**Kick-off: camera robot arm on a wheeled pedestal**

An event rental firm wants a robot arm that swings a mirrorless camera along stored paths and films guests in slow motion. Its crews load it into vans every weekend, and guests lean on it and spill drinks. We plan 150 units a year at a works cost of about EUR 12,000.

**Filming**
- 5 kg payload at the tool flange, at 922 mm reach; camera with lens up to 1.5 kg.
- Camera speed of at least 1.5 m/s. Paths repeat within 0.5 mm, so that clips can be overlaid.
- The camera can be aimed and rolled freely. With the lens level, it works from 1.0 to 1.5 m above the floor.
- The arm sweeps at least 300° round the pedestal.

**Site**
- It rolls through an 850 mm clear doorway and weighs no more than 120 kg.
- It stands firm on uneven hall floors, and doesn't tip with the arm stretched out and loaded, moving or stopping.
- One 230 V socket; rated power 1,000 W.
- Arm to IP54. Drinks spilled on the pedestal mustn't reach the electrics.
- No loose cable along the arm for guests to catch.

**Safety and service**
- The operator can stop it from 3 m away.
- A trapped guest can be freed with the mains off, by someone outside the arm's reach.
- The depot exchanges a failed joint without realigning the arm.

**Interfaces**
- Tool flange to ISO 9409-1-50-4-M6; camera on a 1/4-20 screw.
- The arm also has to bolt to the firm's fixed mounts: four M8 and two 6 mm dowels, all on a 132 mm circle.

Processes and suppliers are open.

## Design

**What the arm has to hold**

Free aiming with roll needs six joints. With the arm level, the payload asks 5 × 9.81 × 0.922 = 45 N m of the shoulder. The arm's own weight adds about 85 N m (estimate), so 130 N m is the sizing load.

**How high the arm stands**

Links of 425 and 395 mm plus a 102 mm wrist offset give the 922 mm reach. The lens hangs 166 mm below the tool axis. On a low base with its mounting face at 300 mm, a level lens tops out at 300 + 152 + 820 + 102 − 166 = 1,208 mm. With the face at 801 mm it reaches 1,709 mm, and bending the elbow brings it down to 1,000 mm in front of the pedestal, with wrist 1 at 1,000 + 166 − 102 = 1,064 mm, 111 above the shoulder.

**Keeping it on its feet**

I take 91 kg, the specified mass. At 2 m/s and full reach the base turns at 2.17 rad/s. The arm's mass moment is 130/9.81 = 13.3 kg m, so it pulls outward with 13.3 × 2.17² = 63 N. At the shoulder's 953 mm that adds 60 N m, 190 in all.

| Base | Result |
|---|---|
| Feet 200 mm from the middle | 91 × 9.81 × 0.2 = 179 N m: tips |
| The same, with ballast up to 287 N m | 146 kg: too heavy |
| Four outriggers, feet at least 322 mm out | 91 × 9.81 × 0.322 = 287 N m: chosen |

Levelling castors sit at the outriggers' ends and wind rubber feet down. When tipping starts, two castors carry about 450 N each, 158 mm beyond the ballast plate. Across the three slots an outrigger has 66 × 10 mm of steel: 71 N m / 1,107 mm³ = 64 of S235's 235 MPa.

A welded frame of four 40 mm posts carries the arm. A load-bearing cabinet loses, because its rear wall needs a 164 × 416 mm service opening. The 63 N pull sways the posts by only 0.02 mm (63 × 649.5³ / (48 × 210,000 × 82,200)).

**Two joints, used six times**

Planetary gears with 5 arcmin of play would let the camera wander 1.3 mm at full reach. Strain wave units, 100:1, avoid that. A 17 bit encoder on each output resolves 0.04 mm at 922 mm.

| Axis | Needs about, N m | Reducer average / drive board's peak limit, N m |
|---|---|---|
| Base | 46, accelerating | 140 / 180 |
| Shoulder | 130 | 140 / 180 |
| Elbow | 50 | 140 / 180 |
| Wrist 1 | 12.5, with 2 kg of camera overturned | 14 / 36 |
| Wrist 2 | 8 | 14 / 36 |
| Wrist 3 | 5 | 14 / 36 |

A middle size for the elbow would save weight but add a third set of eleven made parts. The cost aim decides for two sizes. The motors give 2.4 and 0.5 N m, or 240 and 50 N m after the gearing, before losses. At 3,000 rpm the joints turn at 180°/s. Each reducer's crossed roller bearing carries the next link. A large brake holds 2.2 × 100 = 220 N m, 1.7 times the shoulder's load.

**Links that come apart and go back true**

Each output flange has a spigot in the next link's socket, held by a ring of radial screws. A rubber band covers them, except at the tool flange. A 4 mm pin in a keyway clocks it. With 0.1 mm of play there, the countersunk screws could turn the link and shift the camera by 0.05/52 × 922 = 0.9 mm either way, so the keyways are milled to H7 for m6 pins, which leaves 0.01 mm at most. Each joint is zeroed on the bench against pin and keyway, in a fixture that grips both without play, so it can be exchanged whole. Bolted face flanges would stand out beyond the Ø118 barrels. On a large joint, twenty M4 screws pull with 70 kN. Up to 20 kN closes the fit, and the rest holds 50 kN × 0.2 × 51 mm = 510 N m by friction.

The upper arm is an 88 mm tube, turned to 87 mm where it is bonded. At 180 N m its 2 mm end wall sees 180,000/11,100 = 16 MPa, about 48 at the pin's hole; 6061-T6 bears some 95 in fatigue.

**Pieces and processes**

| Pieces | Material | Process | What it asks of the shape |
|---|---|---|---|
| Housings, elbow bend, angle adapter | A356 | sand cast, milled | one core, open at its ends; stock on the faces |
| Flanges, end plates, caps, foot, riser | 6061-T6 | turned, milled | round, few set-ups |
| Rotor shafts | 42CrMo4 | turned, ground | seats in line |
| Arm tubes | 6061-T6 | extruded, sawn | only the ends machined |
| Camera bracket | 5052-H32 | laser, bent | one U |
| Base plates, frame | S235 | laser, sawn, welded | flat plates, straight posts |
| Cabinet, plinth, door, door hoods | DC01, 1.5 mm | laser, bent; sides pressed | shallow sides |
| Trays | DX51D, 2 mm | laser, bent | ears for the screws |

At 450 housings of each size a year, sand patterns cost far less than dies, and casting spares milling a barrel with a side socket from solid.

**Power and cables through the middle**

A hose outside would catch on guests, and slip rings in six joints cost too much. Each joint is hollow instead, with a 20 or 8 mm cable bore. The harness lies in one loose turn in each output tube, whose slack is meant for ±175° of twist; its life has to be tested. It is tied at both ends, so the plugs don't carry the twist.

The controller plans for 15 A at most, the arm's fuse rating: 720 W at 48 V. With 75 W for controller and lights, and supplies of 90% efficiency, that draws about 880 W. Two contactors in series cut the drive supply's output.

Each brake has its own release line from a corded hand unit with a battery. That unit and a second stop button are on 5 m cords.

**Assembly and service**

1. Build each joint on the bench: stator, gearing, end plate, brake, encoders, board.
2. Bolt the outriggers to the ballast plate, and the braces and castors to the outriggers. Bolt on the frame, then add the riser and its foam gasket, which seals the cabinet's top.
3. Lower the cabinet over the frame and slide in the two loaded trays.
4. Build the arm upward, threading the harness; plug and tie it with the joints at zero, then close the caps.
5. Close the door, fit the camera head and calibrate.

The trays' outgoing leads unplug from the door side, except the earth wires, which are nutted to studs. With these off and the arm's harness untied, each tray draws out after two screws.

**Check against the brief**

| Target | Verdict |
|---|---|
| 5 kg at 922 mm | not shown: 130 of 140 N m, but 85 of it is estimated. The arm's moment has to be summed from its pieces; above 95 N m the links must get lighter |
| Camera 1.5 kg | met: 2 kg |
| 1.5 m/s | met: held to 2 m/s |
| Repeat within 0.5 mm | to be tested |
| Free aim; lens 1.0–1.5 m | met: six axes; up to 1,709 mm |
| 300° sweep | met: 350° |
| Doesn't tip | met in a steady swing, 190 of 287 N m; planned stops to be tested; missed at a power cut in mid-swing, which lifts the far feet |
| 850 mm doorway | met: 769 mm over swivelled castors, arm folded in line |
| 120 kg | met as drawn: 91 kg specified; the pieces add up to about 104 kg, which leaves 16 kg for stiffer outriggers, scanners and drive battery; to be weighed with them |
| Vans every weekend | not shown: about 104 kg have to roll up a ramp on 44 mm wheels; ramp, lashing and the folded arm have to be tried on the road |
| Uneven floors | to be tested |
| 230 V, 1,000 W | met: about 880 W |
| IP54; spills | missed in part, at the plugs and two wrists; the rest is to be tested. A drink that runs down the door would get into the open slots of fan and air inlet, the mains inlet and the network port, so three hoods are welded over them. The door leans back by 5.85°, so their roofs fall toward it and drain past their ends; a drop off a roof's front edge comes 98 × tan 5.85° = 10 mm nearer to the door on its way down the hood, which is 20 mm deep. The hoods are open in front, and the mains and network plugs stand out past theirs and fall toward the door too, so drops that land on them run to the sockets. A deeper hood must cover both plugs; the test has to include splashes, with both plugged in. On the arm, O-rings and bands close the joints, but wrists 1 and 3 have no band over their slide rings and need a seal each |
| No loose cable on the arm | met; only the camera's short lead shows |
| Stop from 3 m | met: 5 m cord |
| Release without mains, from outside the reach | missed in part: the hand unit has a 5 m cord and its own battery, but a raised link falls when its brake opens, so someone within reach has to hold it up first; a battery for the drives must let the hand unit move each joint slowly either way by its motor, its size to be worked out |
| Joint exchange | to be tested: pin, keyway and bench zero set the angle; the old joint and the new one can differ by the play of two keyways, 2 × 0.01/52 × 922 = 0.35 mm at the camera, and paths may stray by 0.5 mm. The test must also show that the radial screws centre the spigots, because 0.03 mm off centre would add 0.03/52 × 922 = 0.5 mm; if they don't, the fit must be closer |
| Interfaces | met for the camera and the fixed mounts; missed in part at the tool flange: it has the standard's sizes, but a cable socket stands in its recess, so a tool has to centre on the rim or with a ring of 24 mm bore. Can the firm's tools do that? |
| EUR 12,000 | not costed, which must be done before release, and scanners and drive battery come on top; served by two joint sizes, sand casting and flat steel |

Weak spots, all still open:
- If the power fails in mid-swing with the arm upright, the brakes grab. The pedestal then sees about 380 N m for 0.13 s (estimate), more than the 287 N m that hold it down, so the far feet lift briefly. The outriggers must draw out on site, to feet at least 710 mm from the middle, so that the line between two feet, over which it tips, lies 500 mm out: 91 × 9.81 × 0.5 = 446 N m. They have to be stiffer for it, within the 120 kg, and a power cut has to be tried on them, because brakes can grab harder than rated.
- During a swing at full reach, a guest who pushes the cabinet's top with more than 97/0.78 = 124 N can lift the feet too; with the wider feet it takes (446 − 190)/0.78 = 328 N. Stretched out at rest, it takes (287 − 130)/0.78 = 201 N now and 405 N then. Guests have to be kept back while the arm moves, by safety scanners that see all round the pedestal and stop it before they come within reach.
- Lifting at full reach and 270°/s² asks about 176 N m, close to the 180 N m limit. The controller must plan such lifts more slowly.
- The reducers' nominal torque at 2,000 rpm is 87 and 10 N m, so long work at full load cuts the shoulder reducer's life to (87/130)³ = 30% of the rated one. It has to be worked out for the firm's paths, and a larger reducer chosen if it's too short.
- There are no hard stops. The controller alone keeps the joints in range and the camera off the pedestal. Stops in the joints and safety-rated limits must be added.

Not yet in the model below:
- Holding up its release: wider feet, scanners, drive battery, joint stops and safety-rated limits, the plugs' hood, the seals of wrists 1 and 3, the firm's answer about its tools.

design.py (build123d, millimetres) builds the pieces and their assembly, and ends with product, the parts list, where each made piece names the folder of its shop programs. Part 1 of 4:

FILE: design.py
"""Camera robot: a six-axis arm of 922 reach and 5 kg payload that swings a camera, on a wheeled pedestal."""

import math
from collections import defaultdict
from types import SimpleNamespace

from build123d import *


# ---------------------------------------------------------------- axes and pose
MOUNT_Z = 801  # the arm's mounting face above the floor
SHOULDER_RISE, UPPER_ARM, FOREARM = 152, 425, 395
WRIST_ASIDE, WRIST_RISE, TOOL_REACH = 102, 102, 100
FOREARM_ASIDE = -18  # the forearm's plane, beside the base axis
UPPER_LEAN, FORE_LEAN, WRIST_LEAN = -29, 17, 14.5  # from upright, toward +x
JOINT_SWING, ELBOW_SWING = 175, 160  # each way from upright or straight
RATIO, JOINT_SPEED, PAYLOAD = 100, 180, 5

# ---------------------------------------------------------------- joints
# A joint's own frame: z toward its output, x toward its side socket, origin where the two cross.
FIT = 0.04  # play of pilots and bearing seats; bearing rings, encoder hubs and encoder rings are set in a retaining compound that lets go again
# A link's spigot is js6 in an H7 socket, and is pushed home on its shoulder while the radial screws are tightened crosswise. The twenty M4 of a large join
# pull with 70 kN: 20 at most close the play, and the rest holds 500 N m by friction, so that the screws aren't bent.
LINK_FIT = 0.02
KEY_D, KEY_SLIP, KEY_AT, KEY_OUT = 4, 4.1, 3.2, 2.5  # a pin in each spigot and a keyway in each socket clock the links; its height over shoulder and spigot
KEY_L, LONG_KEY_L, KEYWAY_DEEP, KEYWAY_W = 8, 12, 6, 4.01  # keyways are milled to H7 for m6 pins, so that a link can't turn; only the bonded tubes' holes have slip
TUBE_HUB = 6.5  # the output tube's seat stands this far above the flange's floor
BAND_STRETCH = 0.979  # a rubber band's free bore over its seat
STATOR_BOND, ROTOR_BOND, TUBE_BOND = 0.05, 0.03, 0.1  # play of the bonded seats
DISC_PLAY, FLOAT = 0.1, 0.5  # the brake disc on its flats; the rear bearing stands clear of the shaft's shoulder
LEAD = 0.5  # lead-in chamfers
GAP = 2  # between a housing's nose and the next link, filled by the slide ring
PILOT = 2.5  # depth of the output flange's pilot
BEARING_W, PLATE_T, CAP_T, CAP_SEAM, CAP_SPIGOT = 7, 8.5, 3.4, 0.2, 6
RING_T, AIR, READER_T, BOARD_T, CABLE_PLATE_T, BOARD_SPACER = 2.5, 0.6, 1.6, 1.6, 1, 3
CORD, GROOVE_W, GROOVE_DEEP = 1.5, 2.1, 1.2  # the cap's O-ring
SPIDER_HUB, SPIDER_BORE, SPIDER_ARM, STANDOFF_AF = 38, 28, 7, 5
TIE_W, TIE_T, TIE_HEAD = 2.5, 1, (5, 3.6, 4.7)  # a cable tie's strap, and its head along it, outward and across
TONGUE_W, TONGUE_WAIST, TONGUE_GAP, TONGUE_HEAD, TIE_HIGH = 5, 3, 2.8, 1.5, 2.6  # a tie lies in a tongue's waist, this far over the board
CABLE_BEND, SIGNAL_SOCKET_H, SIGNAL_PLUG_H = 3.15, 4.3, 6.3  # bend radius in diameters; a JST SH socket, and with its plug
RING_HUB = 6  # of the encoder ring on the output tube
CLEAR = {3: 3.4, 4: 4.5, 5: 5.5, 6: 6.6, 8: 9, 10: 11}  # ISO 273 medium
PITCH = {3: 0.5, 4: 0.7, 5: 0.8, 6: 1, 6.35: 1.27, 8: 1.25, 10: 1.5, 12: 1.75}
SINK = 2.24  # ISO 10642 head over thread size
SUNK = 0.3  # radial screws lie this far under the skin


def joint_sizes(**sizes):
    """A joint's sizes, with the levels of its stack worked out from the output down to the cap."""
    j = SimpleNamespace(**sizes)
    j.reach = j.nose + GAP
    j.seat = j.output - j.gear_out
    j.input = j.output + 1 - j.gear_length
    j.stack_top = j.seat - j.gear_depth - 1 - j.winding
    j.rotor_top = j.stack_top + 2
    j.plate = j.stack_top - j.stack - j.winding - 1.5
    j.brake = j.plate - PLATE_T
    j.brake_end = j.brake - j.brake_t
    j.shaft_end = j.brake_end - AIR
    j.rings = j.shaft_end - RING_T
    j.steady = j.rings + RING_HUB + FLOAT
    j.tube_bore = j.tube_stock - 2 * j.tube_wall
    j.cable_plate = j.brake - j.low_post
    j.board = j.cable_plate - CABLE_PLATE_T - BOARD_SPACER
    j.cap = j.board - BOARD_T - j.high_post
    j.back = j.cap + CAP_SEAM
    j.gear_thread = j.gear_screw - j.gear_flange + 2
    j.hub_bore = j.input_circle + 6
    j.tube_hub = j.tube_d + 6
    j.posts = [(k + 0.5) * 360 / j.post_count for k in range(j.post_count)]
    j.radials = [(k + 0.5) * 360 / j.radial_count for k in range(j.radial_count)]
    return j


LARGE = joint_sizes(
    name="Large", d=118, nose=65, socket=69, socket_d=115, output=62,
    spigot_d=102, spigot=9.2, spigot_wall=7, radial_m=4, radial_count=20, radial_at=5.5, radial_length=12,
    gear_size=25, gear_d=110, gear_flange=9, gear_circle=102, gear_count=12, gear_m=4, gear_screw=16,
    gear_body=90, gear_depth=27.5, gear_out=21, gear_length=55.5, gear_bore=29, gear_shaft=35,
    output_d=76, output_circle=57, output_screw=10, input_d=42, input_circle=35.5,
    stator_d=85, stack=23, winding=5.5, stator_bore=63, stator_rim=2.2, rotor_bore=51,
    room_d=110, plate_circle=99, plate_screws=(25, 115, 205, 290), bearing_d=65, journal=50,
    brake_d=88, brake_t=14, brake_circle=81, brake_screw=25, disc_d=74, flats=47.5, ring_seat=46, ring_d=56,
    tube_d=25, tube_stock=25.4, tube_wall=1, bush=(20, 23, 16.5, 30, 1.5), steady_size=6805, steady_d=37, steady_w=7,
    post_count=4, post_circle=96, low_post=22, high_post=14,
    board_d=106, board_hole=14, board_way=(50.5, 14), way_x=49.5, way_w=20, plug_way=12, lead=2, lead_way=11, lead_at=41.5,
    harness=4.5, core=1.9, signal=2, signal_poles=8, side_tie=(50.3, -2),
    plug_h=2.6, plug_mouth=13.2, plug_l=10.4, plus_pin=-2.5,  # XT30
    plugs=dict(tube=(-40.5, 0), socket=(10, 0), tube_signal=(-16, 10), socket_signal=(36, -9), outlet=(-32, -13),
               motor=(0, -29), brake=(15, -42), encoder=(-16, -41), thermistor=(-26, -37)),
    nominal=87, rated=140, peak=180)
SMALL = joint_sizes(
    name="Small", d=78, nose=52, socket=48, socket_d=76, output=50,
    spigot_d=64, spigot=8, spigot_wall=5.5, radial_m=3, radial_count=8, radial_at=4.4, radial_length=10,
    gear_size=14, gear_d=70, gear_flange=7, gear_circle=64, gear_count=8, gear_m=3, gear_screw=12,
    gear_body=54, gear_depth=26, gear_out=19, gear_length=52.5, gear_bore=14, gear_shaft=18,
    output_d=45, output_circle=34, output_screw=8, input_d=27, input_circle=20.5,
    stator_d=60, stack=10, winding=4.5, stator_bore=43, stator_rim=1.8, rotor_bore=33,
    room_d=71, plate_circle=65, plate_screws=(35, 155, 270), bearing_d=42, journal=30,
    brake_d=53, brake_t=11, brake_circle=47.5, brake_screw=20, disc_d=40, flats=28.7, ring_seat=28.5, ring_d=37,
    tube_d=12, tube_stock=12.7, tube_wall=1.2, bush=(8, 10, 5.5, 15, 1), steady_size=6801, steady_d=21, steady_w=5,
    post_count=3, post_circle=59.5, low_post=18, high_post=12,
    board_d=69, board_hole=10, board_way=(32, 11), way_x=33.2, way_w=12, plug_way=9, lead=1.6, lead_way=9, lead_at=28,
    harness=3.2, core=1.3, signal=1.5, signal_poles=5, side_tie=(31.5, -1.5),
    plug_h=1, plug_mouth=4.2, plug_l=1, plus_pin=1,  # Pico-Lock
    plugs=dict(tube=(-17.5, 0), socket=(14.5, 0), tube_signal=(-7.5, 8.2), socket_signal=(22, -18.7), outlet=(-21.2, 19),
               motor=(0, -18), brake=(9, -27), encoder=(-11, -26), thermistor=(-19.3, -21.5)),
    nominal=10, rated=14, peak=36)
BRAKE_SCREWS, LEAD_ANGLE, PLATE_THREAD = (0, 120, 240), 90, 9.5
ARM_ASIDE = LARGE.socket + LARGE.reach
LONG_REACH = WRIST_ASIDE - FOREARM_ASIDE - SMALL.socket  # wrist 1 has a longer output flange

# ---------------------------------------------------------------- links
FOOT_D, FOOT_RIM, FOOT_CONE, FOOT_CIRCLE, FOOT_POCKET, FOOT_SEAT = 149, 6, 59, 132, 44, 9
POCKET_CIRCLE = LARGE.d + FOOT_POCKET + 0.6
FOOT_H = SHOULDER_RISE - LARGE.reach
FOOT_BORE, FOOT_MOUTH = 96, 108
DOWEL_D, DOWEL_SLIP, DOWEL_DEEP = 6, 6.1, 7  # m6 pins in H7 holes, shut in by the blind hole opposite
UPPER_D, UPPER_WALL, COLLAR_H = 88, 2.5, 21
FORE_D, FORE_WALL, FORE_LAP, FORE_FLANGE = 78, 2, 25, 4
UPPER_END, FORE_END, END_SPARE = 87, 74.8, 0.5  # the tubes' ends are turned true for bonding, a little past their seats
ELBOW_FACE = ARM_ASIDE - LARGE.reach - FOREARM_ASIDE
ELBOW_TOP, ELBOW_WALL = 96, 5.5
# the bend's sections, each from its inner (x, z) to its outer (x, z)
ELBOW_ROWS = [((72, 57.5), (72, -57.5)), ((64, 57.5), (48, -57)), ((56, 58), (18, -47)), ((49, 60), (-11, -25)),
              ((44, 65), (-31, 6)), ((41, 73), (-39, 40)), ((39.5, 84), (-39.5, 72)), ((39, 96), (-39, 96))]

# ---------------------------------------------------------------- tool and camera head
ISO_CIRCLE, ISO_RIM, ISO_RECESS, ISO_DEEP = 50, 63, 31.5, 6  # ISO 9409-1-50-4-M6
TOOL_D, TOOL_H = 76, TOOL_REACH - SMALL.reach
RING_D, RING_H, RING_SPIGOT_D, RING_SPIGOT = 72, 29, 64, 12
ADAPTER_D, ADAPTER_AXIS, ADAPTER_DROP, POST_D, POST_DROP = 74, 173, 60, 50, 89
ADAPTER_BLEND, ADAPTER_BULGES = 6, (0, 3, 12.5, 19, 12.5, 3, 0)  # the bend's inside radius, and how far its outside stands beyond a round bend, in even steps
ADAPTER_FACE = ADAPTER_AXIS - TOOL_REACH - RING_H
POST_SCREW = 12  # the bracket's four screws lie at plus and minus this
BRACKET_W, BRACKET_DEEP, BRACKET_H, BRACKET_T, BRACKET_R = 164, 80, 146, 5, 7
# The camera's plate slides in a dovetail of the shelf; a thumb screw clamps it, and a sprung pin in its groove keeps it in until the knob is pulled
SHELF_DEEP, SHELF_FLOOR, SHELF_WING, JAW_H, JAW_SPAN = 52, 8, 5, 4, 80
SLIDE_T, SLIDE_L, SLIDE_W, DOVETAIL, SLIDE_PLAY = 10, 64, 66, 4.5, 0.15  # the flanks lean 45 degrees over this height; play on each side
SLIDE_TRAVEL, CROSS_TRAVEL, SCREW_SEAT = 15, 10, 5  # each way: the plate along the lens, and the camera's screw across it; depth of that screw's seat
CLAMP_ASIDE, THUMB_SCREW_L, PIN_D, PIN_TRAVEL, PIN_THREAD, PIN_CLEAR = 21, 12, 4, 4, 15, 0.3
PIN_GROOVE = PIN_D + 0.5
CAMERA_LEAD, LEAD_HOLE, LEAD_BORE = 4.5, 16, 10
LENS_DROP, LENS_D, LENS_FRONT = 166, 69, 131
CAMERA_W, CAMERA_BASE, CAMERA_TOP, CAMERA_BACK, CAMERA_FRONT, CAMERA_ASIDE = 127, 41, 36, -22, 28, 8
SHELF_DROP = LENS_DROP + CAMERA_BASE + SLIDE_T

# ---------------------------------------------------------------- pedestal
CASTOR_H, CASTOR_AT, CASTOR_D, WHEEL_D, WHEEL_W, WHEEL_TRAIL = 75, 468, 60, 44, 24, 30
CASTOR_TURNS, CASTOR_M = (-52, 130, 80, 200), 10
LEG_T, LEG_W, LEG_ROOT, LEG_TIP, LEG_CHAMFER = 10, 88, 135, 502, 11
SLOT_W, SLOT_ASIDE, SLOT_FROM, SLOT_TO, MID_SLOT_TO = 7.2, 30, 160, 437, 451
LEG_SCREWS = (205, 275)
LEG_TOP = CASTOR_H + LEG_T
BRACE_AT, BRACE_HALF, BRACE_W, BRACE_T, BRACE_SPACER, EAR_R = 328, 240, 50, 6, 4, 18
BALLAST_HALF, BALLAST_CHAMFER, BALLAST_T, VENT_D = 235, 32, 12, 60
SHEET = 1.5
PLINTH_KNEE, PLINTH_TOP, PLINTH_R, SEAM = 129, 204, 1.5, 0.3
PLINTH_SIDE, PLINTH_CORNER = (186, 248), (242.5, 328)  # from the middle, at the top and at the skirt
PLINTH_OPENING, NECK_T, NECK_HALF = 100, 15, 148
PILLAR_AF, PILLAR_AT, PILLAR_PLAY = 14, (128, 128), 8  # over the outriggers' middle slots; the holes for their studs
CABINET_LOW, CABINET_TOP = PLINTH_TOP + NECK_T, 780
CABINET_FOOT, CABINET_LEAN, CABINET_R, CABINET_CHAMFER = 181.5, 5.85, 36, 29  # half its width at the bottom; degrees
CABINET_LIP, SIDE_R = 104, 4  # where the bottom flanges end
FRAME_FOOT, FRAME_FOOT_T, FRAME_BOLTS = 230, 10, ((100, 60), (30, 100))
POST_W, POST_WALL, POST_AT, TOP_PLAN, TOP_T, TOP_Z = 40, 2.5, (65, 72), (180, 188), 15, 771.5
RISER_BORE, RISER_BOLTS, RISER_SEAT = 60, 45, 17
GASKET_D, GASKET_BORE, GASKET_T = 172, 146, 10  # closed-cell EPDM, squeezed to 7 between the frame and the cabinet's top
FRAME_Z = LEG_TOP + BALLAST_T
POST_Z = FRAME_Z + FRAME_FOOT_T
LIGHT_W, LIGHT_L, SHORT_LIGHT_L = 13, 209, 52
SIDE_LIGHT_Z, FRONT_LIGHT_Z, SHORT_LIGHT_Z, HANDLE_Z = 437, 366, 511, 636
HANDLE_W, HANDLE_H, HANDLE_MOUTH, HANDLE_PROUD = 106, 58, (90, 38), 2
HANDLE_DEEP, HANDLE_WALL, HANDLE_LIP, HANDLE_FLANGE = 32, 2, 20, (7, 3)  # the pocket goes on upward behind the rim; the flange's lap and thickness
DIFFUSER_T, BAR_T = 3, 8
DOOR_Z, DOOR_W, DOOR_H, DOOR_LAP = 490, 200, 452, 18
# The trays run in rails between the posts and draw out through the door
TRAY_LOW, TRAY_H, TRAY_T, TRAY_FRONT, TRAY_ASIDE, TRAY_FLANGE, TRAY_SCREWS = 290, 400, 2, 104, 49, 31, (22, 378)
TRAY_CORNER, TRAY_PLAY, RIVET_HOLE, RIVET_HEAD = 5, 6.5, 7, 1  # the ears' holes have room for the welded frame's error; M5 rivet nuts
TRAY_EAR, TRAY_TAB, TRAY_RELIEF, TRAY_GRIP = 44, 126, 5, ((-104, 190), 70, 24)  # between the ears the web goes on to the door, with a slot for the fingers
RAIL_W, RAIL_WALL, RAIL_L, RAIL_PLAY = 10, 1.5, 160, 1.5

X, Y, Z = Vector(1, 0, 0), Vector(0, 1, 0), Vector(0, 0, 1)
FLIP = Rot(180, 0, 0)
UP = (Align.CENTER, Align.CENTER, Align.MIN)
DOWN = (Align.CENTER, Align.CENTER, Align.MAX)


def sin(degrees):
    return math.sin(math.radians(degrees))


def cos(degrees):
    return math.cos(math.radians(degrees))


def tan(degrees):
    return math.tan(math.radians(degrees))


def polar(diameter, angles):
    """Points on a bolt circle."""
    return [(diameter / 2 * cos(a), diameter / 2 * sin(a)) for a in angles]


def evenly(count, start=0):
    return [start + k * 360 / count for k in range(count)]


def mirrored(x, y):
    return [(x, y), (-x, y), (-x, -y), (x, -y)]


def frame(origin, z, x):
    return Plane(origin, x_dir=x, z_dir=z).location


def radial(diameter, z, angle):
    """A place on a barrel's skin, with its z pointing outward."""
    return frame((diameter / 2 * cos(angle), diameter / 2 * sin(angle), z), (cos(angle), sin(angle), 0), (0, 0, 1))


def chamfered(corners):
    """A turned section from corners (diameter, z) or (diameter, z, chamfer), as points (radius, z)."""
    points = []
    for k, (d, z, *size) in enumerate(corners):
        here = Vector(d / 2, z)
        for other in (corners[k - 1], corners[(k + 1) % len(corners)]) if size else ():
            end = here + (Vector(other[0] / 2, other[1]) - here).normalized() * size[0]
            points.append((end.X, end.Y))
        points += [] if size else [(d / 2, z)]
    return points


def turned(corners):
    """A section revolved about z."""
    with BuildPart() as blank:
        with BuildSketch(Plane.XZ):
            Polygon(*chamfered(corners), align=None)
        revolve(axis=Axis.Z)
    return blank.part


def ring(outer, inner, low, high):
    return turned([(inner, low), (outer, low), (outer, high), (inner, high)])


def tap_drill(m):
    return round(m - PITCH[m], 1)


def tap_depths(m, depth):
    """How far the tap and the drill's full diameter go for a thread of that depth."""
    return depth, depth + 3 * PITCH[m]


def blind_thread(m, depth):
    """The room of a blind tapped hole below z = 0, with its drill's point."""
    core, bottom = tap_drill(m), tap_depths(m, depth)[1]
    return turned([(0, 0), (m, 0), (m, -depth), (core, -depth), (core, -bottom), (0, -bottom - core / 2 / tan(70))])


def dowel_hole(d, depth):
    """The room of a blind reamed hole below z = 0, over its pilot hole."""
    core, bottom = d - 0.2, depth + 0.6
    return turned([(0, 0), (d, 0), (d, -depth), (core, -depth), (core, -bottom), (0, -bottom - core / 2 / tan(70))])


def sunk_hole(m, depth, sunk=SUNK):
    """The room of a countersunk clearance hole below z = 0."""
    rim = SINK * m + 2 * sunk
    return turned([(0, 0.5), (rim + 1, 0.5), (CLEAR[m], (CLEAR[m] - rim) / 2), (CLEAR[m], -depth), (0, -depth)])


# ================================================================ joints
def socket_place(j):
    """The side socket's face in the joint's frame, with z pointing into the socket."""
    return frame((j.socket, 0, 0), (-1, 0, 0), (0, 0, 1))


def socket_depth(j):
    return j.spigot + 0.4


def socket_screws(j, diameter=None):
    """The radial screws' places in a socket's frame."""
    return [radial(diameter or j.socket_d, j.radial_at, a) for a in j.radials]


def keyway_ends(j):
    """The centres of a keyway's round ends, from the socket's axis."""
    return j.spigot_d / 2 - KEY_D, j.spigot_d / 2 + KEY_OUT


def keyway(j):
    """The room for a spigot's pin; it is open to the socket's face and doesn't break the skin."""
    inner, outer = keyway_ends(j)
    with BuildPart() as room:
        with BuildSketch():
            SlotCenterPoint(((inner + outer) / 2, 0), (outer, 0), KEYWAY_W)
        extrude(amount=KEYWAY_DEEP)
    return room.part


def key_place(j):
    """The outer end of a spigot's pin."""
    return radial(j.spigot_d + 2 * KEY_OUT, KEY_AT, 0)


def socket_room(j):
    """What is cut to make a socket: the bore with its lead-in, the keyway and the countersunk holes."""
    with BuildPart() as room:
        add(turned([(0, 0), (j.spigot_d + 2 * LEAD, 0), (j.spigot_d, LEAD), (j.spigot_d, socket_depth(j)), (0, socket_depth(j))]))
        add(keyway(j))
        with Locations(*socket_screws(j)):
            add(sunk_hole(j.radial_m, (j.socket_d - j.spigot_d) / 2 + 1))
    return room.part


def spigot_holes(j):
    """The tapped holes through a spigot's wall, and the reamed one for its pin."""
    with BuildPart() as holes:
        with Locations(*socket_screws(j, j.spigot_d + 1)):
            Cylinder(j.radial_m / 2, j.spigot_wall + 1, align=DOWN)
        with Locations(key_place(j)):
            Cylinder(KEY_D / 2, KEY_OUT + j.spigot_wall + 0.5, align=DOWN)
    return holes.part


def housing_skin(j, stock=0):
    """Barrel and side socket; the casting has stock on its three faces."""
    with BuildPart() as skin:
        with Locations((0, 0, j.back - stock)):
            Cylinder(j.d / 2, j.nose - j.back + 2 * stock, align=UP)
        with BuildSketch(Plane.YZ):
            Circle(j.socket_d / 2)
        extrude(amount=j.socket + stock)
    return skin.part


def housing_bores(j):
    """The bores from the nose to the back, each (diameter, upper end, lower end)."""
    return [(j.gear_d + 0.4, j.nose, j.seat), (j.gear_body + FIT, j.seat, j.seat - j.gear_depth - 0.5),
            (min(j.stator_d - 2 * j.stator_rim + 1, j.gear_body + 4), j.seat - j.gear_depth - 0.5, j.stack_top),
            (j.stator_d + STATOR_BOND, j.stack_top, j.plate), (j.room_d, j.plate, j.back)]


def housing_way(j):
    """The cable way from the socket past the stator: floor (x), lower end and upper end (z)."""
    return j.way_x - j.harness / 2 - 0.4, j.plate - 12, j.way_w / 2 + 2


def gear_screws(j):
    return polar(j.gear_circle, evenly(j.gear_count, 180 / j.gear_count))


def housing(j):
    floor, low, high = housing_way(j)
    with BuildPart() as part:
        add(housing_skin(j))
        for d, top, bottom in housing_bores(j):
            with Locations((0, 0, bottom)):
                Cylinder(d / 2, top - bottom, align=UP, mode=Mode.SUBTRACT)
        for d, z, way in ((j.gear_body + FIT, j.seat, -1), (j.stator_d + STATOR_BOND, j.plate, 1), (j.room_d, j.back, 1)):  # lead-ins
            add(turned([(0, z), (d + 2 * LEAD, z), (d, z + way * LEAD), (0, z + way * LEAD)]), mode=Mode.SUBTRACT)
        with Locations(socket_place(j)):
            add(socket_room(j), mode=Mode.SUBTRACT)
        with BuildSketch(Plane.YZ.offset(floor)):  # cable way
            with Locations((0, (low + high) / 2)):
                SlotOverall(high - low, j.way_w, rotation=90)
        extrude(amount=j.socket - floor, mode=Mode.SUBTRACT)
        with Locations(*[(x, y, j.seat) for x, y in gear_screws(j)]):
            add(blind_thread(j.gear_m, j.gear_thread), mode=Mode.SUBTRACT)
        with Locations(*[Pos(x, y, j.plate) * Rot(180, 0, 0) for x, y in polar(j.plate_circle, j.plate_screws)]):
            add(blind_thread(j.gear_m, PLATE_THREAD), mode=Mode.SUBTRACT)
    return part.part


def flange_section(j, reach):
    """An output flange as turned, from its shoulder at z = 0: pilot and web below, spigot above."""
    web, inner, neck = j.output - reach, j.spigot_d - 2 * j.spigot_wall, j.gear_d - 1
    floor = j.reach - reach
    hub = floor + TUBE_HUB
    sleeve = [(neck, floor), (j.d, floor, LEAD), (j.d, -GAP, LEAD), (j.socket_d - 1, -GAP), (j.socket_d - 1, 0)] if floor else [(neck, 0, 0.3)]
    return [(j.tube_d, web + 1.5, 0.3), (j.gear_shaft + 2, web + 1.5), (j.gear_shaft + 2, web), (j.output_d + FIT, web),
            (j.output_d + FIT, web - PILOT, LEAD), (neck, web - PILOT, LEAD), *sleeve, (j.spigot_d - LINK_FIT, 0),
            (j.spigot_d - LINK_FIT, j.spigot, LEAD), (inner, j.spigot, LEAD), (inner, hub),
            (j.tube_bore, hub, LEAD), (j.tube_bore, hub - 1), (j.tube_d, hub - 1)]


def output_screws(j):
    return polar(j.output_circle, evenly(j.gear_count))


def output_flange(j, reach):
    with BuildPart() as part:
        add(turned(flange_section(j, reach)))
        with BuildSketch(Plane.XY.offset(j.reach - reach)):  # the floor round the tube's hub
            Circle(j.spigot_d / 2 - j.spigot_wall)
            Circle(j.tube_hub / 2, mode=Mode.SUBTRACT)
        extrude(amount=TUBE_HUB, mode=Mode.SUBTRACT)
        with Locations(*output_screws(j)):
            Hole(CLEAR[j.gear_m] / 2)
        add(spigot_holes(j), mode=Mode.SUBTRACT)
    return part.part


def shaft_section(j, stock=0):
    """The rotor shaft: a cup on the wave generator, with seats for rotor, bearing, brake disc and encoder hub."""
    top, floor, journal, seat = j.rotor_top + 2, j.input - 4, j.journal - FIT + stock, j.rotor_bore - ROTOR_BOND
    return [(j.gear_bore, j.input), (j.input_d + FIT, j.input), (j.input_d + FIT, top, LEAD), (j.rotor_bore + 4, top, 0.3),
            (j.rotor_bore + 4, j.rotor_top), (seat, j.rotor_top), (seat, j.plate + FLOAT, 0.1), (journal, j.plate + FLOAT),
            (journal, j.shaft_end, 0.3), (j.hub_bore, j.shaft_end, 0.3), (j.hub_bore, floor), (j.gear_bore, floor)]


def input_screws(j):
    return polar(j.input_circle, evenly(6))


def rotor_shaft(j):
    with BuildPart() as part:
        add(turned(shaft_section(j)))
        with Locations(*[(x, y, j.input) for x, y in input_screws(j)]):
            Cylinder(CLEAR[3] / 2, 4, align=DOWN, mode=Mode.SUBTRACT)
        with Locations(*[(0, side * (j.flats / 2 + 5), j.brake) for side in (1, -1)]):  # flats that drive the brake disc
            Box(j.journal, 10, j.brake - j.shaft_end, align=DOWN, mode=Mode.SUBTRACT)
    return part.part


def hub_section(j):
    """The encoder hub in the shaft's end: the motor's magnet ring outside, the output tube's far bearing inside."""
    seat, spigot, lip = RING_HUB + FLOAT + j.steady_w, j.hub_bore - FIT, j.steady_d - 3
    return [(j.steady_d + FIT, 0, 0.3), (j.ring_seat, 0, 0.3), (j.ring_seat, RING_T), (spigot, RING_T), (spigot, seat + 1.5, LEAD),
            (lip, seat + 1.5, 0.3), (lip, seat), (j.steady_d + FIT, seat)]


def tube_length(j):
    return j.reach + TUBE_HUB - 1 - j.rings - 0.5


def output_tube(j):
    outer, length = j.tube_d - FIT, tube_length(j)
    return turned([(j.tube_bore, 0), (outer, 0, 0.3), (outer, length, 0.3), (j.tube_bore, length)])


def plate_section(j):
    """The motor's end plate, from its seat at z = 0, with the rear bearing's seat."""
    seat, lip = j.bearing_d + FIT, j.bearing_d - 3
    return [(seat, 0, LEAD), (j.room_d - FIT, 0, LEAD), (j.room_d - FIT, -PLATE_T, LEAD), (lip, -PLATE_T, 0.3),
            (lip, -BEARING_W), (seat, -BEARING_W)]


def notches(j):
    """Where the harness with its plugs and the motor's leads pass the end plate: angle, the round end's distance from the axis, width."""
    return [(0, j.way_x + 1, j.plug_way), (LEAD_ANGLE, j.lead_at, j.lead_way)]


def notch_sketch(places):
    with BuildSketch() as sketch:
        for angle, at, width in places:
            with Locations(Rot(0, 0, angle) * Pos(at + 10, 0)):
                SlotCenterToCenter(20, width)
    return sketch.sketch


def end_plate(j):
    with BuildPart() as part:
        add(turned(plate_section(j)))
        extrude(notch_sketch(notches(j)), amount=-PLATE_T, mode=Mode.SUBTRACT)
        with Locations(*polar(j.plate_circle, j.plate_screws)):
            Hole(CLEAR[j.gear_m] / 2)
        with Locations(*polar(j.post_circle, j.posts), *polar(j.brake_circle, BRAKE_SCREWS)):
            Hole(3 / 2)
    return part.part


TONGUE_TOP = TONGUE_GAP / 2 + TONGUE_HEAD  # beyond the tie's middle
TONGUE_L = BOARD_SPACER + BOARD_T + TIE_HIGH + TONGUE_TOP - CABLE_PLATE_T  # from the end of its bend


def tongue_sketch(length):
    """A tongue along y, with a waist that a cable tie can't slip from."""
    with BuildSketch() as tongue:
        Rectangle(TONGUE_W, length, align=(Align.CENTER, Align.MIN))
        with Locations(*[(side * TONGUE_W / 2, length - TONGUE_TOP) for side in (1, -1)]):
            Rectangle(TONGUE_W - TONGUE_WAIST, TONGUE_GAP, mode=Mode.SUBTRACT)
    return tongue.sketch


def tongue_faces(j):
    """The middle of the face that the harness is tied to, where it comes from the tube and from the socket."""
    return {way: (x, y - j.harness / 2) for way, (x, y) in (("tube", (0, 0)), ("socket", j.side_tie))}


def tongue_roots(j):
    """Where the tongues' bends begin."""
    return [(x, y - 2 * CABLE_PLATE_T) for x, y in tongue_faces(j).values()]


def spider_sketch(j):
    (_, middle), (x, y) = tongue_roots(j)
    with BuildSketch() as spider:
        Circle(SPIDER_HUB / 2)
        for angle in j.posts:
            with Locations(Rot(0, 0, angle) * Pos(j.post_circle / 4, 0)):
                SlotCenterToCenter(j.post_circle / 2, SPIDER_ARM)
        Circle(SPIDER_BORE / 2, mode=Mode.SUBTRACT)
        with Locations((0, middle)):
            Rectangle(TONGUE_W, middle + SPIDER_BORE / 2 + 1, align=(Align.CENTER, Align.MAX))
        (inner,), (outer,) = [polar(j.post_circle + side * (SPIDER_ARM - 1), j.posts[-1:]) for side in (-1, 1)]
        left, right = x - TONGUE_W / 2, x + TONGUE_W / 2
        Polygon(inner, outer, (right, y - 2), (right, y), (left, y), (left, y - 2), align=None)  # from the last post to the harness's way
        with Locations(*polar(j.post_circle, j.posts)):
            Circle(CLEAR[3] / 2, mode=Mode.SUBTRACT)
    return spider.sketch


def cable_plate(j):
    """A spider on the standoffs. Two tongues stand through the board's hole and notch, and each harness is tied to one of them,
    so that twist and pull end there and not at the plugs"""
    t = CABLE_PLATE_T
    with BuildPart() as part:
        extrude(spider_sketch(j), amount=t)
        for x, y in tongue_roots(j):
            with BuildSketch(Plane.YZ.offset(x)), Locations((y, -t)):
                Circle(2 * t)
                Circle(t, mode=Mode.SUBTRACT)
                Rectangle(2 * t, 2 * t, align=Align.MIN, mode=Mode.INTERSECT)
            extrude(amount=TONGUE_W / 2, both=True)
            with BuildSketch(Plane((x, y + t, -t), x_dir=X, z_dir=Y)):
                add(tongue_sketch(TONGUE_L))
            extrude(amount=t)
    return part.part


def board_notches(j):
    """The plugs pass beside a tongue. The board lies face down in the joint, so its angles run the other way."""
    return [(0, *j.board_way), (-LEAD_ANGLE, j.lead_at, j.lead_way)]


def board_sketch(j):
    with BuildSketch() as outline:
        Circle(j.board_d / 2)
        Circle(j.board_hole / 2, mode=Mode.SUBTRACT)
        add(notch_sketch(board_notches(j)), mode=Mode.SUBTRACT)
        with Locations(*polar(j.post_circle, j.posts)):
            Circle(3.2 / 2, mode=Mode.SUBTRACT)
    return outline.sketch


def drive_board(j):
    with BuildPart() as part:
        extrude(board_sketch(j), amount=BOARD_T)
    return part.part


def cap_groove(j):
    """The O-ring's groove: root diameter, lower and upper flank."""
    return j.room_d - 2 * GROOVE_DEEP, -(CAP_SPIGOT + GROOVE_W) / 2, -(CAP_SPIGOT - GROOVE_W) / 2


def cap_section(j):
    """A cap, from its inner face at z = 0."""
    inner = j.post_circle + 6.5
    return [(0, 0), (inner, 0), (inner, -CAP_SPIGOT, 0.3), (j.room_d - 0.1, -CAP_SPIGOT, LEAD), (j.room_d - 0.1, 0),
            (j.d, 0, 0.3), (j.d, CAP_T, 1.8), (0, CAP_T)]


def cap(j):
    root, low, high = cap_groove(j)
    with BuildPart() as part:
        add(turned(cap_section(j)))
        add(ring(j.d, root, low, high), mode=Mode.SUBTRACT)
        with Locations(*[(x, y, CAP_T) for x, y in polar(j.post_circle, j.posts)]):  # flush screws
            add(sunk_hole(3, CAP_T, 0), mode=Mode.SUBTRACT)
    return part.part


def slide_section(j):
    inner, outer = j.gear_d - 0.9, band_bore(j) - 0.1
    return [(inner, 0), (outer, 0), (outer, GAP - 0.1), (inner, GAP - 0.1)]


def band_bore(j):
    return round(BAND_STRETCH * j.socket_d, 1)


def band_width(j):
    """A band lies over the radial screws and the slide ring."""
    return j.socket - j.d / 2 + GAP - 0.8


def band(j):
    with BuildPart() as part:
        with BuildSketch():
            Circle(j.d / 2)
            Circle(band_bore(j) / 2, mode=Mode.SUBTRACT)
        extrude(amount=band_width(j))
    return part.part


def make_large_housing():
    return housing(LARGE)


def make_small_housing():
    return housing(SMALL)


def make_large_output_flange():
    return output_flange(LARGE, LARGE.reach)


def make_small_output_flange():
    return output_flange(SMALL, SMALL.reach)


def make_long_output_flange():
    return output_flange(SMALL, LONG_REACH)


def make_large_rotor_shaft():
    return rotor_shaft(LARGE)


def make_small_rotor_shaft():
    return rotor_shaft(SMALL)


def make_large_encoder_hub():
    return turned(hub_section(LARGE))


def make_small_encoder_hub():
    return turned(hub_section(SMALL))


def make_large_output_tube():
    return output_tube(LARGE)


def make_small_output_tube():
    return output_tube(SMALL)


def make_large_end_plate():
    return end_plate(LARGE)


def make_small_end_plate():
    return end_plate(SMALL)


def make_large_cable_plate():
    return cable_plate(LARGE)


def make_small_cable_plate():
    return cable_plate(SMALL)


def make_large_drive_board():
    return drive_board(LARGE)


def make_small_drive_board():
    return drive_board(SMALL)


def make_large_cap():
    return cap(LARGE)


def make_small_cap():
    return cap(SMALL)


def make_large_slide_ring():
    return turned(slide_section(LARGE))


def make_small_slide_ring():
    return turned(slide_section(SMALL))


def make_large_band():
    return band(LARGE)


def make_small_band():
    return band(SMALL)


# ================================================================ links
FOOT_SOCKET = Pos(0, 0, FOOT_H) * Rot(180, 0, 0)
FOOT_BOLTS, FOOT_DOWELS = polar(FOOT_CIRCLE, evenly(4, 45)), polar(FOOT_CIRCLE, (0, 180))


def foot_section(j=LARGE):
    ledge, neck = FOOT_H - socket_depth(j), FOOT_H - band_width(j) + GAP - 1.8
    return [(FOOT_MOUTH, 0, 1), (FOOT_D, 0, LEAD), (FOOT_D, FOOT_RIM), (j.d, FOOT_CONE), (j.d, neck, 0.8), (j.socket_d, neck),
            (j.socket_d, FOOT_H, 0.3), (j.spigot_d, FOOT_H, LEAD), (j.spigot_d, ledge), (FOOT_BORE, ledge), (FOOT_BORE, ledge - 4),
            (FOOT_MOUTH, ledge - 10)]


def make_foot():
    with BuildPart() as part:
        add(turned(foot_section()))
        with Locations(*[FOOT_SOCKET * at for at in socket_screws(LARGE)]):
            add(sunk_hole(LARGE.radial_m, 8), mode=Mode.SUBTRACT)
        with Locations(FOOT_SOCKET):
            add(keyway(LARGE), mode=Mode.SUBTRACT)
        bolts = [(a, POCKET_CIRCLE / 2, FOOT_POCKET) for a in evenly(4, 45)]
        extrude(Pos(0, 0, FOOT_SEAT) * notch_sketch(bolts), amount=FOOT_CONE - FOOT_SEAT, mode=Mode.SUBTRACT)
        with Locations(*FOOT_BOLTS):
            Cylinder(CLEAR[8] / 2, FOOT_SEAT, align=UP, mode=Mode.SUBTRACT)
        with Locations(*[Pos(x, y) * FLIP for x, y in FOOT_DOWELS]):
            add(dowel_hole(DOWEL_SLIP, DOWEL_DEEP), mode=Mode.SUBTRACT)
    return part.part


UPPER_LIP = LARGE.spigot - 2  # where the tube ends, above the collar's shoulder
UPPER_TUBE_L, UPPER_LAP = UPPER_ARM - 2 * LARGE.socket + 2 * UPPER_LIP, COLLAR_H + UPPER_LIP + END_SPARE
UPPER_PINS = [radial(UPPER_END, z, 0) for z in (UPPER_LIP - KEY_AT, UPPER_TUBE_L - UPPER_LIP + KEY_AT)]


def collar_section(j=LARGE):
    """The upper arm's flared end: the tube is bonded in it against a lip, and the spigot's pin goes on through the tube."""
    seat, bore = UPPER_END + TUBE_BOND, UPPER_D - 2 * UPPER_WALL
    return [(seat, -COLLAR_H, LEAD), (UPPER_D + 4, -COLLAR_H), (j.d, -6), (j.d, -GAP), (j.socket_d - 1, -GAP), (j.socket_d - 1, 0),
            (j.spigot_d - LINK_FIT, 0), (j.spigot_d - LINK_FIT, j.spigot, LEAD), (bore, j.spigot, 0.3), (bore, UPPER_LIP), (seat, UPPER_LIP)]


def make_upper_arm_collar():
    with BuildPart() as part:
        add(turned(collar_section()))
        add(spigot_holes(LARGE), mode=Mode.SUBTRACT)
    return part.part


def make_upper_arm_tube():
    bore, far = UPPER_D - 2 * UPPER_WALL, UPPER_TUBE_L - UPPER_LAP
    with BuildPart() as part:
        add(turned([(bore, 0), (UPPER_END, 0, LEAD), (UPPER_END, UPPER_LAP), (UPPER_D, UPPER_LAP), (UPPER_D, far), (UPPER_END, far),
                    (UPPER_END, UPPER_TUBE_L, LEAD), (bore, UPPER_TUBE_L)]))
        with Locations(*UPPER_PINS):  # in line, so that shoulder and elbow are parallel
            Hole(KEY_SLIP / 2, UPPER_WALL + 1)
    return part.part


ELBOW_SOCKET = frame((ELBOW_FACE, 0, 0), (-1, 0, 0), (0, 0, 1))
FORE_SEAT = FORE_END - TUBE_BOND  # what the forearm's tube is bonded on
FORE_TUBE_L = FOREARM - SMALL.socket - FORE_FLANGE - ELBOW_TOP
# A cross pin at each end of the forearm's tube keeps elbow and wrist 1 parallel and backs up the bond
FORE_PINS = [radial(FORE_D, z, 0) for z in (FORE_LAP / 2, FORE_TUBE_L - FORE_LAP / 2)]
ELBOW_PIN, FORE_FLANGE_PIN = radial(FORE_SEAT, ELBOW_TOP + FORE_LAP / 2, 0), radial(FORE_SEAT, -FORE_FLANGE - FORE_LAP / 2, 0)
ELBOW_MOUTH, FORE_FLANGE_BORE = 65, 68


def elbow_body(wall=0):
    """The bend from the elbow's axis (x) to the forearm's (z), or the room inside it."""
    with BuildPart() as body:
        for (xi, zi), (xo, zo) in ELBOW_ROWS:
            across = Vector(xi - xo, 0, zi - zo)
            with BuildSketch(Plane(((xi + xo) / 2, 0, (zi + zo) / 2), x_dir=across, z_dir=(-across.Z, 0, across.X))):
                Circle(across.length / 2 - wall)
        loft()
    return body.part


def elbow_room(past=0):
    """The cored room, which runs past both ends in the foundry."""
    (start, high), _ = ELBOW_ROWS[0]
    with BuildPart() as room:
        add(elbow_body(ELBOW_WALL))
        with BuildSketch(Plane.YZ.offset(start)):
            Circle(LARGE.spigot_d / 2 - 2)
        extrude(amount=ELBOW_FACE - start + past)
        with Locations((0, 0, ELBOW_TOP)):
            Cylinder(ELBOW_MOUTH / 2, FORE_LAP + past, align=UP)
    return room.part


def elbow_skin(stock=0):
    (start, high), _ = ELBOW_ROWS[0]
    with BuildPart() as skin:
        add(elbow_body())
        with BuildSketch(Plane.YZ.offset(start)):
            Circle(high)
        extrude(amount=ELBOW_FACE - start + stock)
        with Locations((0, 0, ELBOW_TOP)):
            Cylinder(FORE_D / 2 if stock else FORE_SEAT / 2, FORE_LAP + stock, align=UP)
    return skin.part


def make_elbow_bend():
    with BuildPart() as part:
        add(elbow_skin())
        add(elbow_room(), mode=Mode.SUBTRACT)
        with Locations(ELBOW_SOCKET):
            add(socket_room(LARGE), mode=Mode.SUBTRACT)
        with Locations(ELBOW_PIN):
            Hole(KEY_D / 2, KEY_L)
        top = ELBOW_TOP + FORE_LAP
        add(turned([(FORE_SEAT, top - LEAD), (FORE_D, top - LEAD), (FORE_D, top), (FORE_SEAT - 2 * LEAD, top)]), mode=Mode.SUBTRACT)
    return part.part


def make_forearm_tube():
    bore, lap = FORE_D - 2 * FORE_WALL, FORE_LAP + END_SPARE
    with BuildPart() as part:
        add(turned([(FORE_END, 0, 0.3), (FORE_D, 0), (FORE_D, FORE_TUBE_L), (FORE_END, FORE_TUBE_L, 0.3), (FORE_END, FORE_TUBE_L - lap),
                    (bore, FORE_TUBE_L - lap), (bore, lap), (FORE_END, lap)]))
        with Locations(*FORE_PINS):
            Hole(KEY_SLIP / 2, FORE_WALL + 1)
    return part.part


def fore_flange_section(j=SMALL):
    inner, end = j.spigot_d - 2 * j.spigot_wall, -FORE_FLANGE - FORE_LAP
    return [(FORE_FLANGE_BORE, end, LEAD), (FORE_SEAT, end, LEAD), (FORE_SEAT, -FORE_FLANGE), (FORE_D, -FORE_FLANGE), (FORE_D, -GAP),
            (j.socket_d - 1, -GAP), (j.socket_d - 1, 0), (j.spigot_d - LINK_FIT, 0), (j.spigot_d - LINK_FIT, j.spigot, LEAD), (inner, j.spigot, LEAD),
            (inner, -FORE_FLANGE), (FORE_FLANGE_BORE, -FORE_FLANGE - 7)]


def make_forearm_flange():
    with BuildPart() as part:
        add(turned(fore_flange_section()))
        add(spigot_holes(SMALL), mode=Mode.SUBTRACT)
        with Locations(FORE_FLANGE_PIN):
            Hole(KEY_D / 2, KEY_L)
    return part.part


# ================================================================ tool and camera head
ISO_SCREWS, ISO_PIN = polar(ISO_CIRCLE, evenly(4, 45)), (ISO_CIRCLE / 2, 0)
SOCKET_M, SOCKET_PITCH, SOCKET_TAIL, SOCKET_FLANGE = 16, 1.5, 15, 4  # IEC 61076-2-101 M12 socket
PLUG_L, PLUG_THREAD, SOCKET_DEEP = 55, 8.5, 9
# The tool's socket goes in from behind and takes a nut. Its mouth is level with the tool face, so that the plug's ring stands free for the fingers;
# a tool centres on the rim, or in the recess with a ring of 24 bore
REAR_FRONT, REAR_TAIL, REAR_FLANGE, REAR_HOLE, REAR_POCKET = 10, 9, 3, 16.2, 26
TOOL_FLOOR, TOOL_WALL = 16, 9
RING_SCREWS = [radial(ADAPTER_D, RING_H + RING_SPIGOT / 2, a) for a in (0, 110, 250)]


def tool_section(j=SMALL):
    """The tool flange, from its socket's face: ISO 9409-1-50-4-M6 at the other end."""
    inner = TOOL_D - 2 * TOOL_WALL
    return [(j.spigot_d, 0, LEAD), (TOOL_D, 0, 0.3), (TOOL_D, TOOL_H - ISO_DEEP - 0.5, 1), (ISO_RIM, TOOL_H - ISO_DEEP - 0.5), (ISO_RIM, TOOL_H, LEAD),
            (ISO_RECESS, TOOL_H, LEAD), (ISO_RECESS, TOOL_H - ISO_DEEP), (REAR_HOLE, TOOL_H - ISO_DEEP), (REAR_HOLE, TOOL_H - REAR_FRONT, 0.3),
            (REAR_POCKET, TOOL_H - REAR_FRONT), (REAR_POCKET, TOOL_H - TOOL_FLOOR, LEAD), (inner, TOOL_H - TOOL_FLOOR),
            (inner, socket_depth(j)), (j.spigot_d, socket_depth(j))]


def make_tool_flange():
    with BuildPart() as part:
        add(turned(tool_section()))
        with Locations(*socket_screws(SMALL, TOOL_D)):
            add(sunk_hole(SMALL.radial_m, 7), mode=Mode.SUBTRACT)
        with Locations(*[(x, y, TOOL_H) for x, y in ISO_SCREWS]):
            add(blind_thread(6, 10), mode=Mode.SUBTRACT)
        with Locations((*ISO_PIN, TOOL_H)):
            add(dowel_hole(DOWEL_D, DOWEL_DEEP), mode=Mode.SUBTRACT)
        add(keyway(SMALL), mode=Mode.SUBTRACT)
    return part.part


RING_WEB, RING_BORE = 8, 24  # the bore passes the tool plug


def ring_section():
    """The bright ring on the tool flange, from the flange's face; it centres on the rim."""
    top = RING_H + RING_SPIGOT
    return [(RING_BORE, 0, LEAD), (ISO_RIM + FIT, 0), (ISO_RIM + FIT, -ISO_DEEP + 0.5, LEAD), (RING_D, -ISO_DEEP + 0.5, 1), (RING_D, RING_H, 0.3),
            (RING_SPIGOT_D - FIT, RING_H), (RING_SPIGOT_D - FIT, top, LEAD), (RING_SPIGOT_D - 12, top, LEAD), (RING_SPIGOT_D - 12, RING_WEB), (RING_BORE, RING_WEB, LEAD)]


def make_adapter_ring():
    with BuildPart() as part:
        add(turned(ring_section()))
        with Locations(*[(x, y, RING_H + RING_SPIGOT) for x, y in ISO_SCREWS]):
            CounterBoreHole(CLEAR[6] / 2, 10.5 / 2, RING_H + RING_SPIGOT - RING_WEB)
        with Locations(Pos(*ISO_PIN) * FLIP):
            add(dowel_hole(DOWEL_SLIP, DOWEL_DEEP - 1), mode=Mode.SUBTRACT)
        with Locations(*RING_SCREWS):
            Cylinder(4 / 2, 13, align=DOWN, mode=Mode.SUBTRACT)
    return part.part


ADAPTER_SOCKET = frame((-ADAPTER_FACE - RING_H, 0, 0), (1, 0, 0), (0, 0, 1))  # the tool flange's face in the head's frame
ADAPTER_ROOM, POST_BORE = 60, 22
ADAPTER_TURN = ADAPTER_D / 2 + ADAPTER_BLEND  # the bend begins and ends this far from where the two axes cross


def adapter_body(d, reach, lower):
    """From the tool's axis (x) through a full, tight bend down to a turned section."""
    wall = (ADAPTER_D - d) / 2
    with BuildPart() as body:
        for k, bulge in enumerate(ADAPTER_BULGES):
            angle, half = 90 * k / (len(ADAPTER_BULGES) - 1), (d + bulge) / 2
            across = Vector(sin(angle), 0, cos(angle))
            middle = Vector(-ADAPTER_TURN, 0, -ADAPTER_TURN) + across * (ADAPTER_BLEND + wall + half)
            with BuildSketch(Plane(middle, x_dir=across, z_dir=(across.Z, 0, -across.X))):
                Ellipse(half, d / 2)
        loft()
        with BuildSketch(Plane((-reach, 0, 0), x_dir=Z, z_dir=X)):
            Circle(d / 2)
        extrude(amount=reach - ADAPTER_TURN)
        add(turned([(0, -ADAPTER_TURN), (d, -ADAPTER_TURN), *lower]))
    return body.part


def adapter_skin(stock=0):
    end = -POST_DROP - stock
    return adapter_body(ADAPTER_D, ADAPTER_FACE + stock, [(ADAPTER_D, -ADAPTER_DROP, 3), (POST_D, -ADAPTER_DROP - 1), (POST_D, end), (0, end)])


def adapter_room(past=0):
    """The cored room: in from the socket, and down through the post."""
    step, end = 7 - ADAPTER_DROP, -POST_DROP - past
    return adapter_body(ADAPTER_ROOM, ADAPTER_FACE + past, [(ADAPTER_ROOM, step, 6), (POST_D - 14, step), (POST_D - 14, 20 - POST_DROP, 4),
                                                            (POST_BORE, 20 - POST_DROP), (POST_BORE, end), (0, end)])


def make_angle_adapter():
    top = RING_H + RING_SPIGOT + 0.5
    with BuildPart() as part:
        add(adapter_skin())
        add(adapter_room(), mode=Mode.SUBTRACT)
        with Locations(ADAPTER_SOCKET):
            add(turned([(0, RING_H), (RING_SPIGOT_D + 2 * LEAD, RING_H), (RING_SPIGOT_D, RING_H + LEAD), (RING_SPIGOT_D, top), (0, top)]), mode=Mode.SUBTRACT)
        with Locations(*[ADAPTER_SOCKET * at for at in RING_SCREWS]):
            add(sunk_hole(4, 6), mode=Mode.SUBTRACT)
        with Locations(*[Pos(x, y, -POST_DROP) * Rot(180, 0, 0) for x, y in mirrored(POST_SCREW, POST_SCREW)]):
            add(blind_thread(5, 11), mode=Mode.SUBTRACT)
    return part.part


def make_camera_bracket():
    """An inverted U with round cheeks, its top face at z = 0."""
    with BuildPart() as part:
        with BuildSketch(Plane.YZ) as section:
            RectangleRounded(BRACKET_W, 2 * BRACKET_H, BRACKET_R + BRACKET_T, align=(Align.CENTER, Align.MAX))
            with Locations((0, -BRACKET_T)):
                RectangleRounded(BRACKET_W - 2 * BRACKET_T, 2 * BRACKET_H, BRACKET_R, align=(Align.CENTER, Align.MAX), mode=Mode.SUBTRACT)
        extrude(amount=BRACKET_DEEP / 2, both=True)
        with BuildSketch(Plane.XZ):
            SlotOverall(2 * BRACKET_H, BRACKET_DEEP, rotation=90)
        extrude(amount=BRACKET_W, both=True, mode=Mode.INTERSECT)
        with Locations(*mirrored(POST_SCREW, POST_SCREW)):
            Hole(CLEAR[5] / 2, BRACKET_T)
        Hole(LEAD_HOLE / 2, BRACKET_T)  # under the post, for the camera's lead
    return part.part

SHELF_W, PIN_AT, CLAMP_AT = BRACKET_W - 2 * BRACKET_T, (0, CLAMP_ASIDE), (0, -CLAMP_ASIDE)


def make_camera_shelf():
    """Welded between the cheeks by its wings; the dovetail's floor is z = 0."""
    root = SLIDE_W / 2 + SLIDE_PLAY
    with BuildPart() as part:
        with BuildSketch(Plane.YZ):
            with Locations((0, -SHELF_FLOOR)):
                Rectangle(SHELF_W, SHELF_WING, align=(Align.CENTER, Align.MIN))
                Rectangle(JAW_SPAN, SHELF_FLOOR + JAW_H, align=(Align.CENTER, Align.MIN))
            Trapezoid(2 * root, JAW_H, 45, align=(Align.CENTER, Align.MIN), mode=Mode.SUBTRACT)
        extrude(amount=SHELF_DEEP / 2, both=True)
        for at, m in ((CLAMP_AT, 6), (PIN_AT, 8)):
            with Locations(at):
                Hole(m / 2)
    return part.part


SLIDE_NECK, SLIDE_LEAD = SLIDE_W - 2 * DOVETAIL, 2


def make_slide_plate():
    """Under the camera, with a cross slot for its 1/4-20 screw (ISO 1222) and a groove for the safety pin."""
    with BuildPart() as part:
        with BuildSketch(Plane.YZ):
            Trapezoid(SLIDE_W, DOVETAIL, 45, align=(Align.CENTER, Align.MIN))
            Rectangle(SLIDE_NECK, SLIDE_T, align=(Align.CENTER, Align.MIN))
        extrude(amount=SLIDE_L / 2, both=True)
        with BuildSketch() as plan:  # lead-ins at the corners, and blunt edges
            Rectangle(SLIDE_L, SLIDE_W - 1)
            chamfer(plan.vertices(), SLIDE_LEAD)
        extrude(amount=SLIDE_T, mode=Mode.INTERSECT)
        for width, deep in ((13, SCREW_SEAT), (6.6, SLIDE_T)):
            with BuildSketch():
                SlotCenterToCenter(2 * CROSS_TRAVEL, width, rotation=90)
            extrude(amount=deep, mode=Mode.SUBTRACT)
        with BuildSketch(), Locations(PIN_AT):
            SlotOverall(2 * SLIDE_TRAVEL + PIN_D, PIN_GROOVE)
        extrude(amount=PIN_TRAVEL, mode=Mode.SUBTRACT)
    return part.part


# ================================================================ pedestal
LEG_TURNS = evenly(4, 45)
EAR = ((BRACE_AT + BRACE_HALF) * cos(45), (BRACE_AT - BRACE_HALF) * cos(45))  # a brace's screw, in the outrigger's frame
LEG_HOLES = [(r * cos(a) - side * SLOT_ASIDE * sin(a), r * sin(a) + side * SLOT_ASIDE * cos(a)) for a in LEG_TURNS for r in LEG_SCREWS for side in (1, -1)]
FRAME_HOLES = [hole for at in FRAME_BOLTS for hole in mirrored(*at)]
RISER_HOLES = polar(2 * RISER_BOLTS, evenly(4))
PILLAR_L = PLINTH_TOP - SHEET - FRAME_Z
POST_L = TOP_Z - TOP_T - POST_Z
RISER_H = MOUNT_Z - TOP_Z


def make_outrigger():
    """Screwed under the ballast plate through its slots; the ears carry the braces."""
    with BuildPart() as part:
        with BuildSketch() as plan:
            with Locations((LEG_ROOT, 0)):
                Rectangle(LEG_TIP - LEG_ROOT, LEG_W, align=(Align.MIN, Align.CENTER))
            chamfer(plan.vertices(), LEG_CHAMFER)
            with Locations((EAR[0], 0)):
                SlotCenterToCenter(2 * EAR[1], 2 * EAR_R, rotation=90)
            for y, end in ((SLOT_ASIDE, SLOT_TO), (0, MID_SLOT_TO), (-SLOT_ASIDE, SLOT_TO)):
                with Locations(((SLOT_FROM + end) / 2, y)):
                    SlotCenterToCenter(end - SLOT_FROM, SLOT_W, mode=Mode.SUBTRACT)
            with Locations((EAR[0], EAR[1]), (EAR[0], -EAR[1])):
                Circle(SLOT_W / 2, mode=Mode.SUBTRACT)
        extrude(amount=LEG_T)
        with Locations((CASTOR_AT, 0)):
            Hole(CASTOR_M / 2)
    return part.part


def make_brace():
    with BuildPart() as part:
        with BuildSketch():
            SlotCenterToCenter(2 * BRACE_HALF, BRACE_W)
        extrude(amount=BRACE_T)
        with Locations((BRACE_HALF, 0), (-BRACE_HALF, 0)):
            Hole(6 / 2)
    return part.part


def make_ballast_plate():
    with BuildPart() as part:
        with BuildSketch() as plan:
            Rectangle(2 * BALLAST_HALF, 2 * BALLAST_HALF)
            chamfer(plan.vertices(), BALLAST_CHAMFER)
            Circle(VENT_D / 2, mode=Mode.SUBTRACT)
        extrude(amount=BALLAST_T)
        for size, places in ((6, LEG_HOLES), (10, FRAME_HOLES), (CLEAR[8], mirrored(*PILLAR_AT))):
            with Locations(*places):
                Hole(size / 2)
    return part.part


def make_frame_foot():
    with BuildPart() as part:
        with BuildSketch():
            RectangleRounded(FRAME_FOOT, FRAME_FOOT, 12)
            Circle(VENT_D / 2, mode=Mode.SUBTRACT)
            with Locations(*FRAME_HOLES):
                Circle(CLEAR[10] / 2, mode=Mode.SUBTRACT)
        extrude(amount=FRAME_FOOT_T)
    return part.part


POST_HOLES = [TRAY_LOW + z - POST_Z for z in TRAY_SCREWS]


def make_frame_post():
    with BuildPart() as part:
        with BuildSketch():
            RectangleRounded(POST_W, POST_W, 2 * POST_WALL)
            RectangleRounded(POST_W - 2 * POST_WALL, POST_W - 2 * POST_WALL, POST_WALL, mode=Mode.SUBTRACT)
        extrude(amount=POST_L)
        with Locations(*[radial(POST_W, z, 180) for z in POST_HOLES]):  # rivet nuts in the rear posts; the front ones are drilled alike
            Hole(RIVET_HOLE / 2, POST_WALL)
    return part.part


def make_tray_rail():
    """A channel along z, with its back on y = 0."""
    with BuildPart() as part:
        with BuildSketch():
            Rectangle(RAIL_W, RAIL_W, align=(Align.CENTER, Align.MIN))
            with Locations((0, RAIL_WALL)):
                Rectangle(RAIL_W - 2 * RAIL_WALL, RAIL_W, align=(Align.CENTER, Align.MIN), mode=Mode.SUBTRACT)
        extrude(amount=RAIL_L)
    return part.part


def make_frame_top():
    with BuildPart() as part:
        with BuildSketch():
            RectangleRounded(*TOP_PLAN, 8)
            Circle(RISER_BORE / 2, mode=Mode.SUBTRACT)
        extrude(amount=TOP_T)
        with Locations(*RISER_HOLES):
            Hole(8 / 2)
    return part.part


def riser_section():
    return [(RISER_BORE, 0, 1), (FOOT_D, 0, LEAD), (FOOT_D, RISER_H, LEAD), (RISER_BORE, RISER_H, 1)]


def make_riser():
    with BuildPart() as part:
        add(turned(riser_section()))
        with Locations(*[(x, y, RISER_H) for x, y in RISER_HOLES]):
            CounterBoreHole(CLEAR[8] / 2, 15 / 2, RISER_H - RISER_SEAT)
        with Locations(*[(x, y, RISER_H) for x, y in FOOT_BOLTS]):
            add(blind_thread(8, 18.5), mode=Mode.SUBTRACT)
        with Locations(*[(x, y, RISER_H) for x, y in FOOT_DOWELS]):
            add(dowel_hole(DOWEL_D, DOWEL_DEEP), mode=Mode.SUBTRACT)
    return part.part


def make_riser_gasket():
    """Stretched on the riser and pressed under the cabinet's top, it shuts the gap between the two against drips and spills"""
    with BuildPart() as part:
        with BuildSketch():
            Circle(GASKET_D / 2)
            Circle(GASKET_BORE / 2, mode=Mode.SUBTRACT)
        extrude(amount=GASKET_T)
    return part.part


PILLAR_STUD, RELIEF, RELIEF_D = 24, 2, 4.6
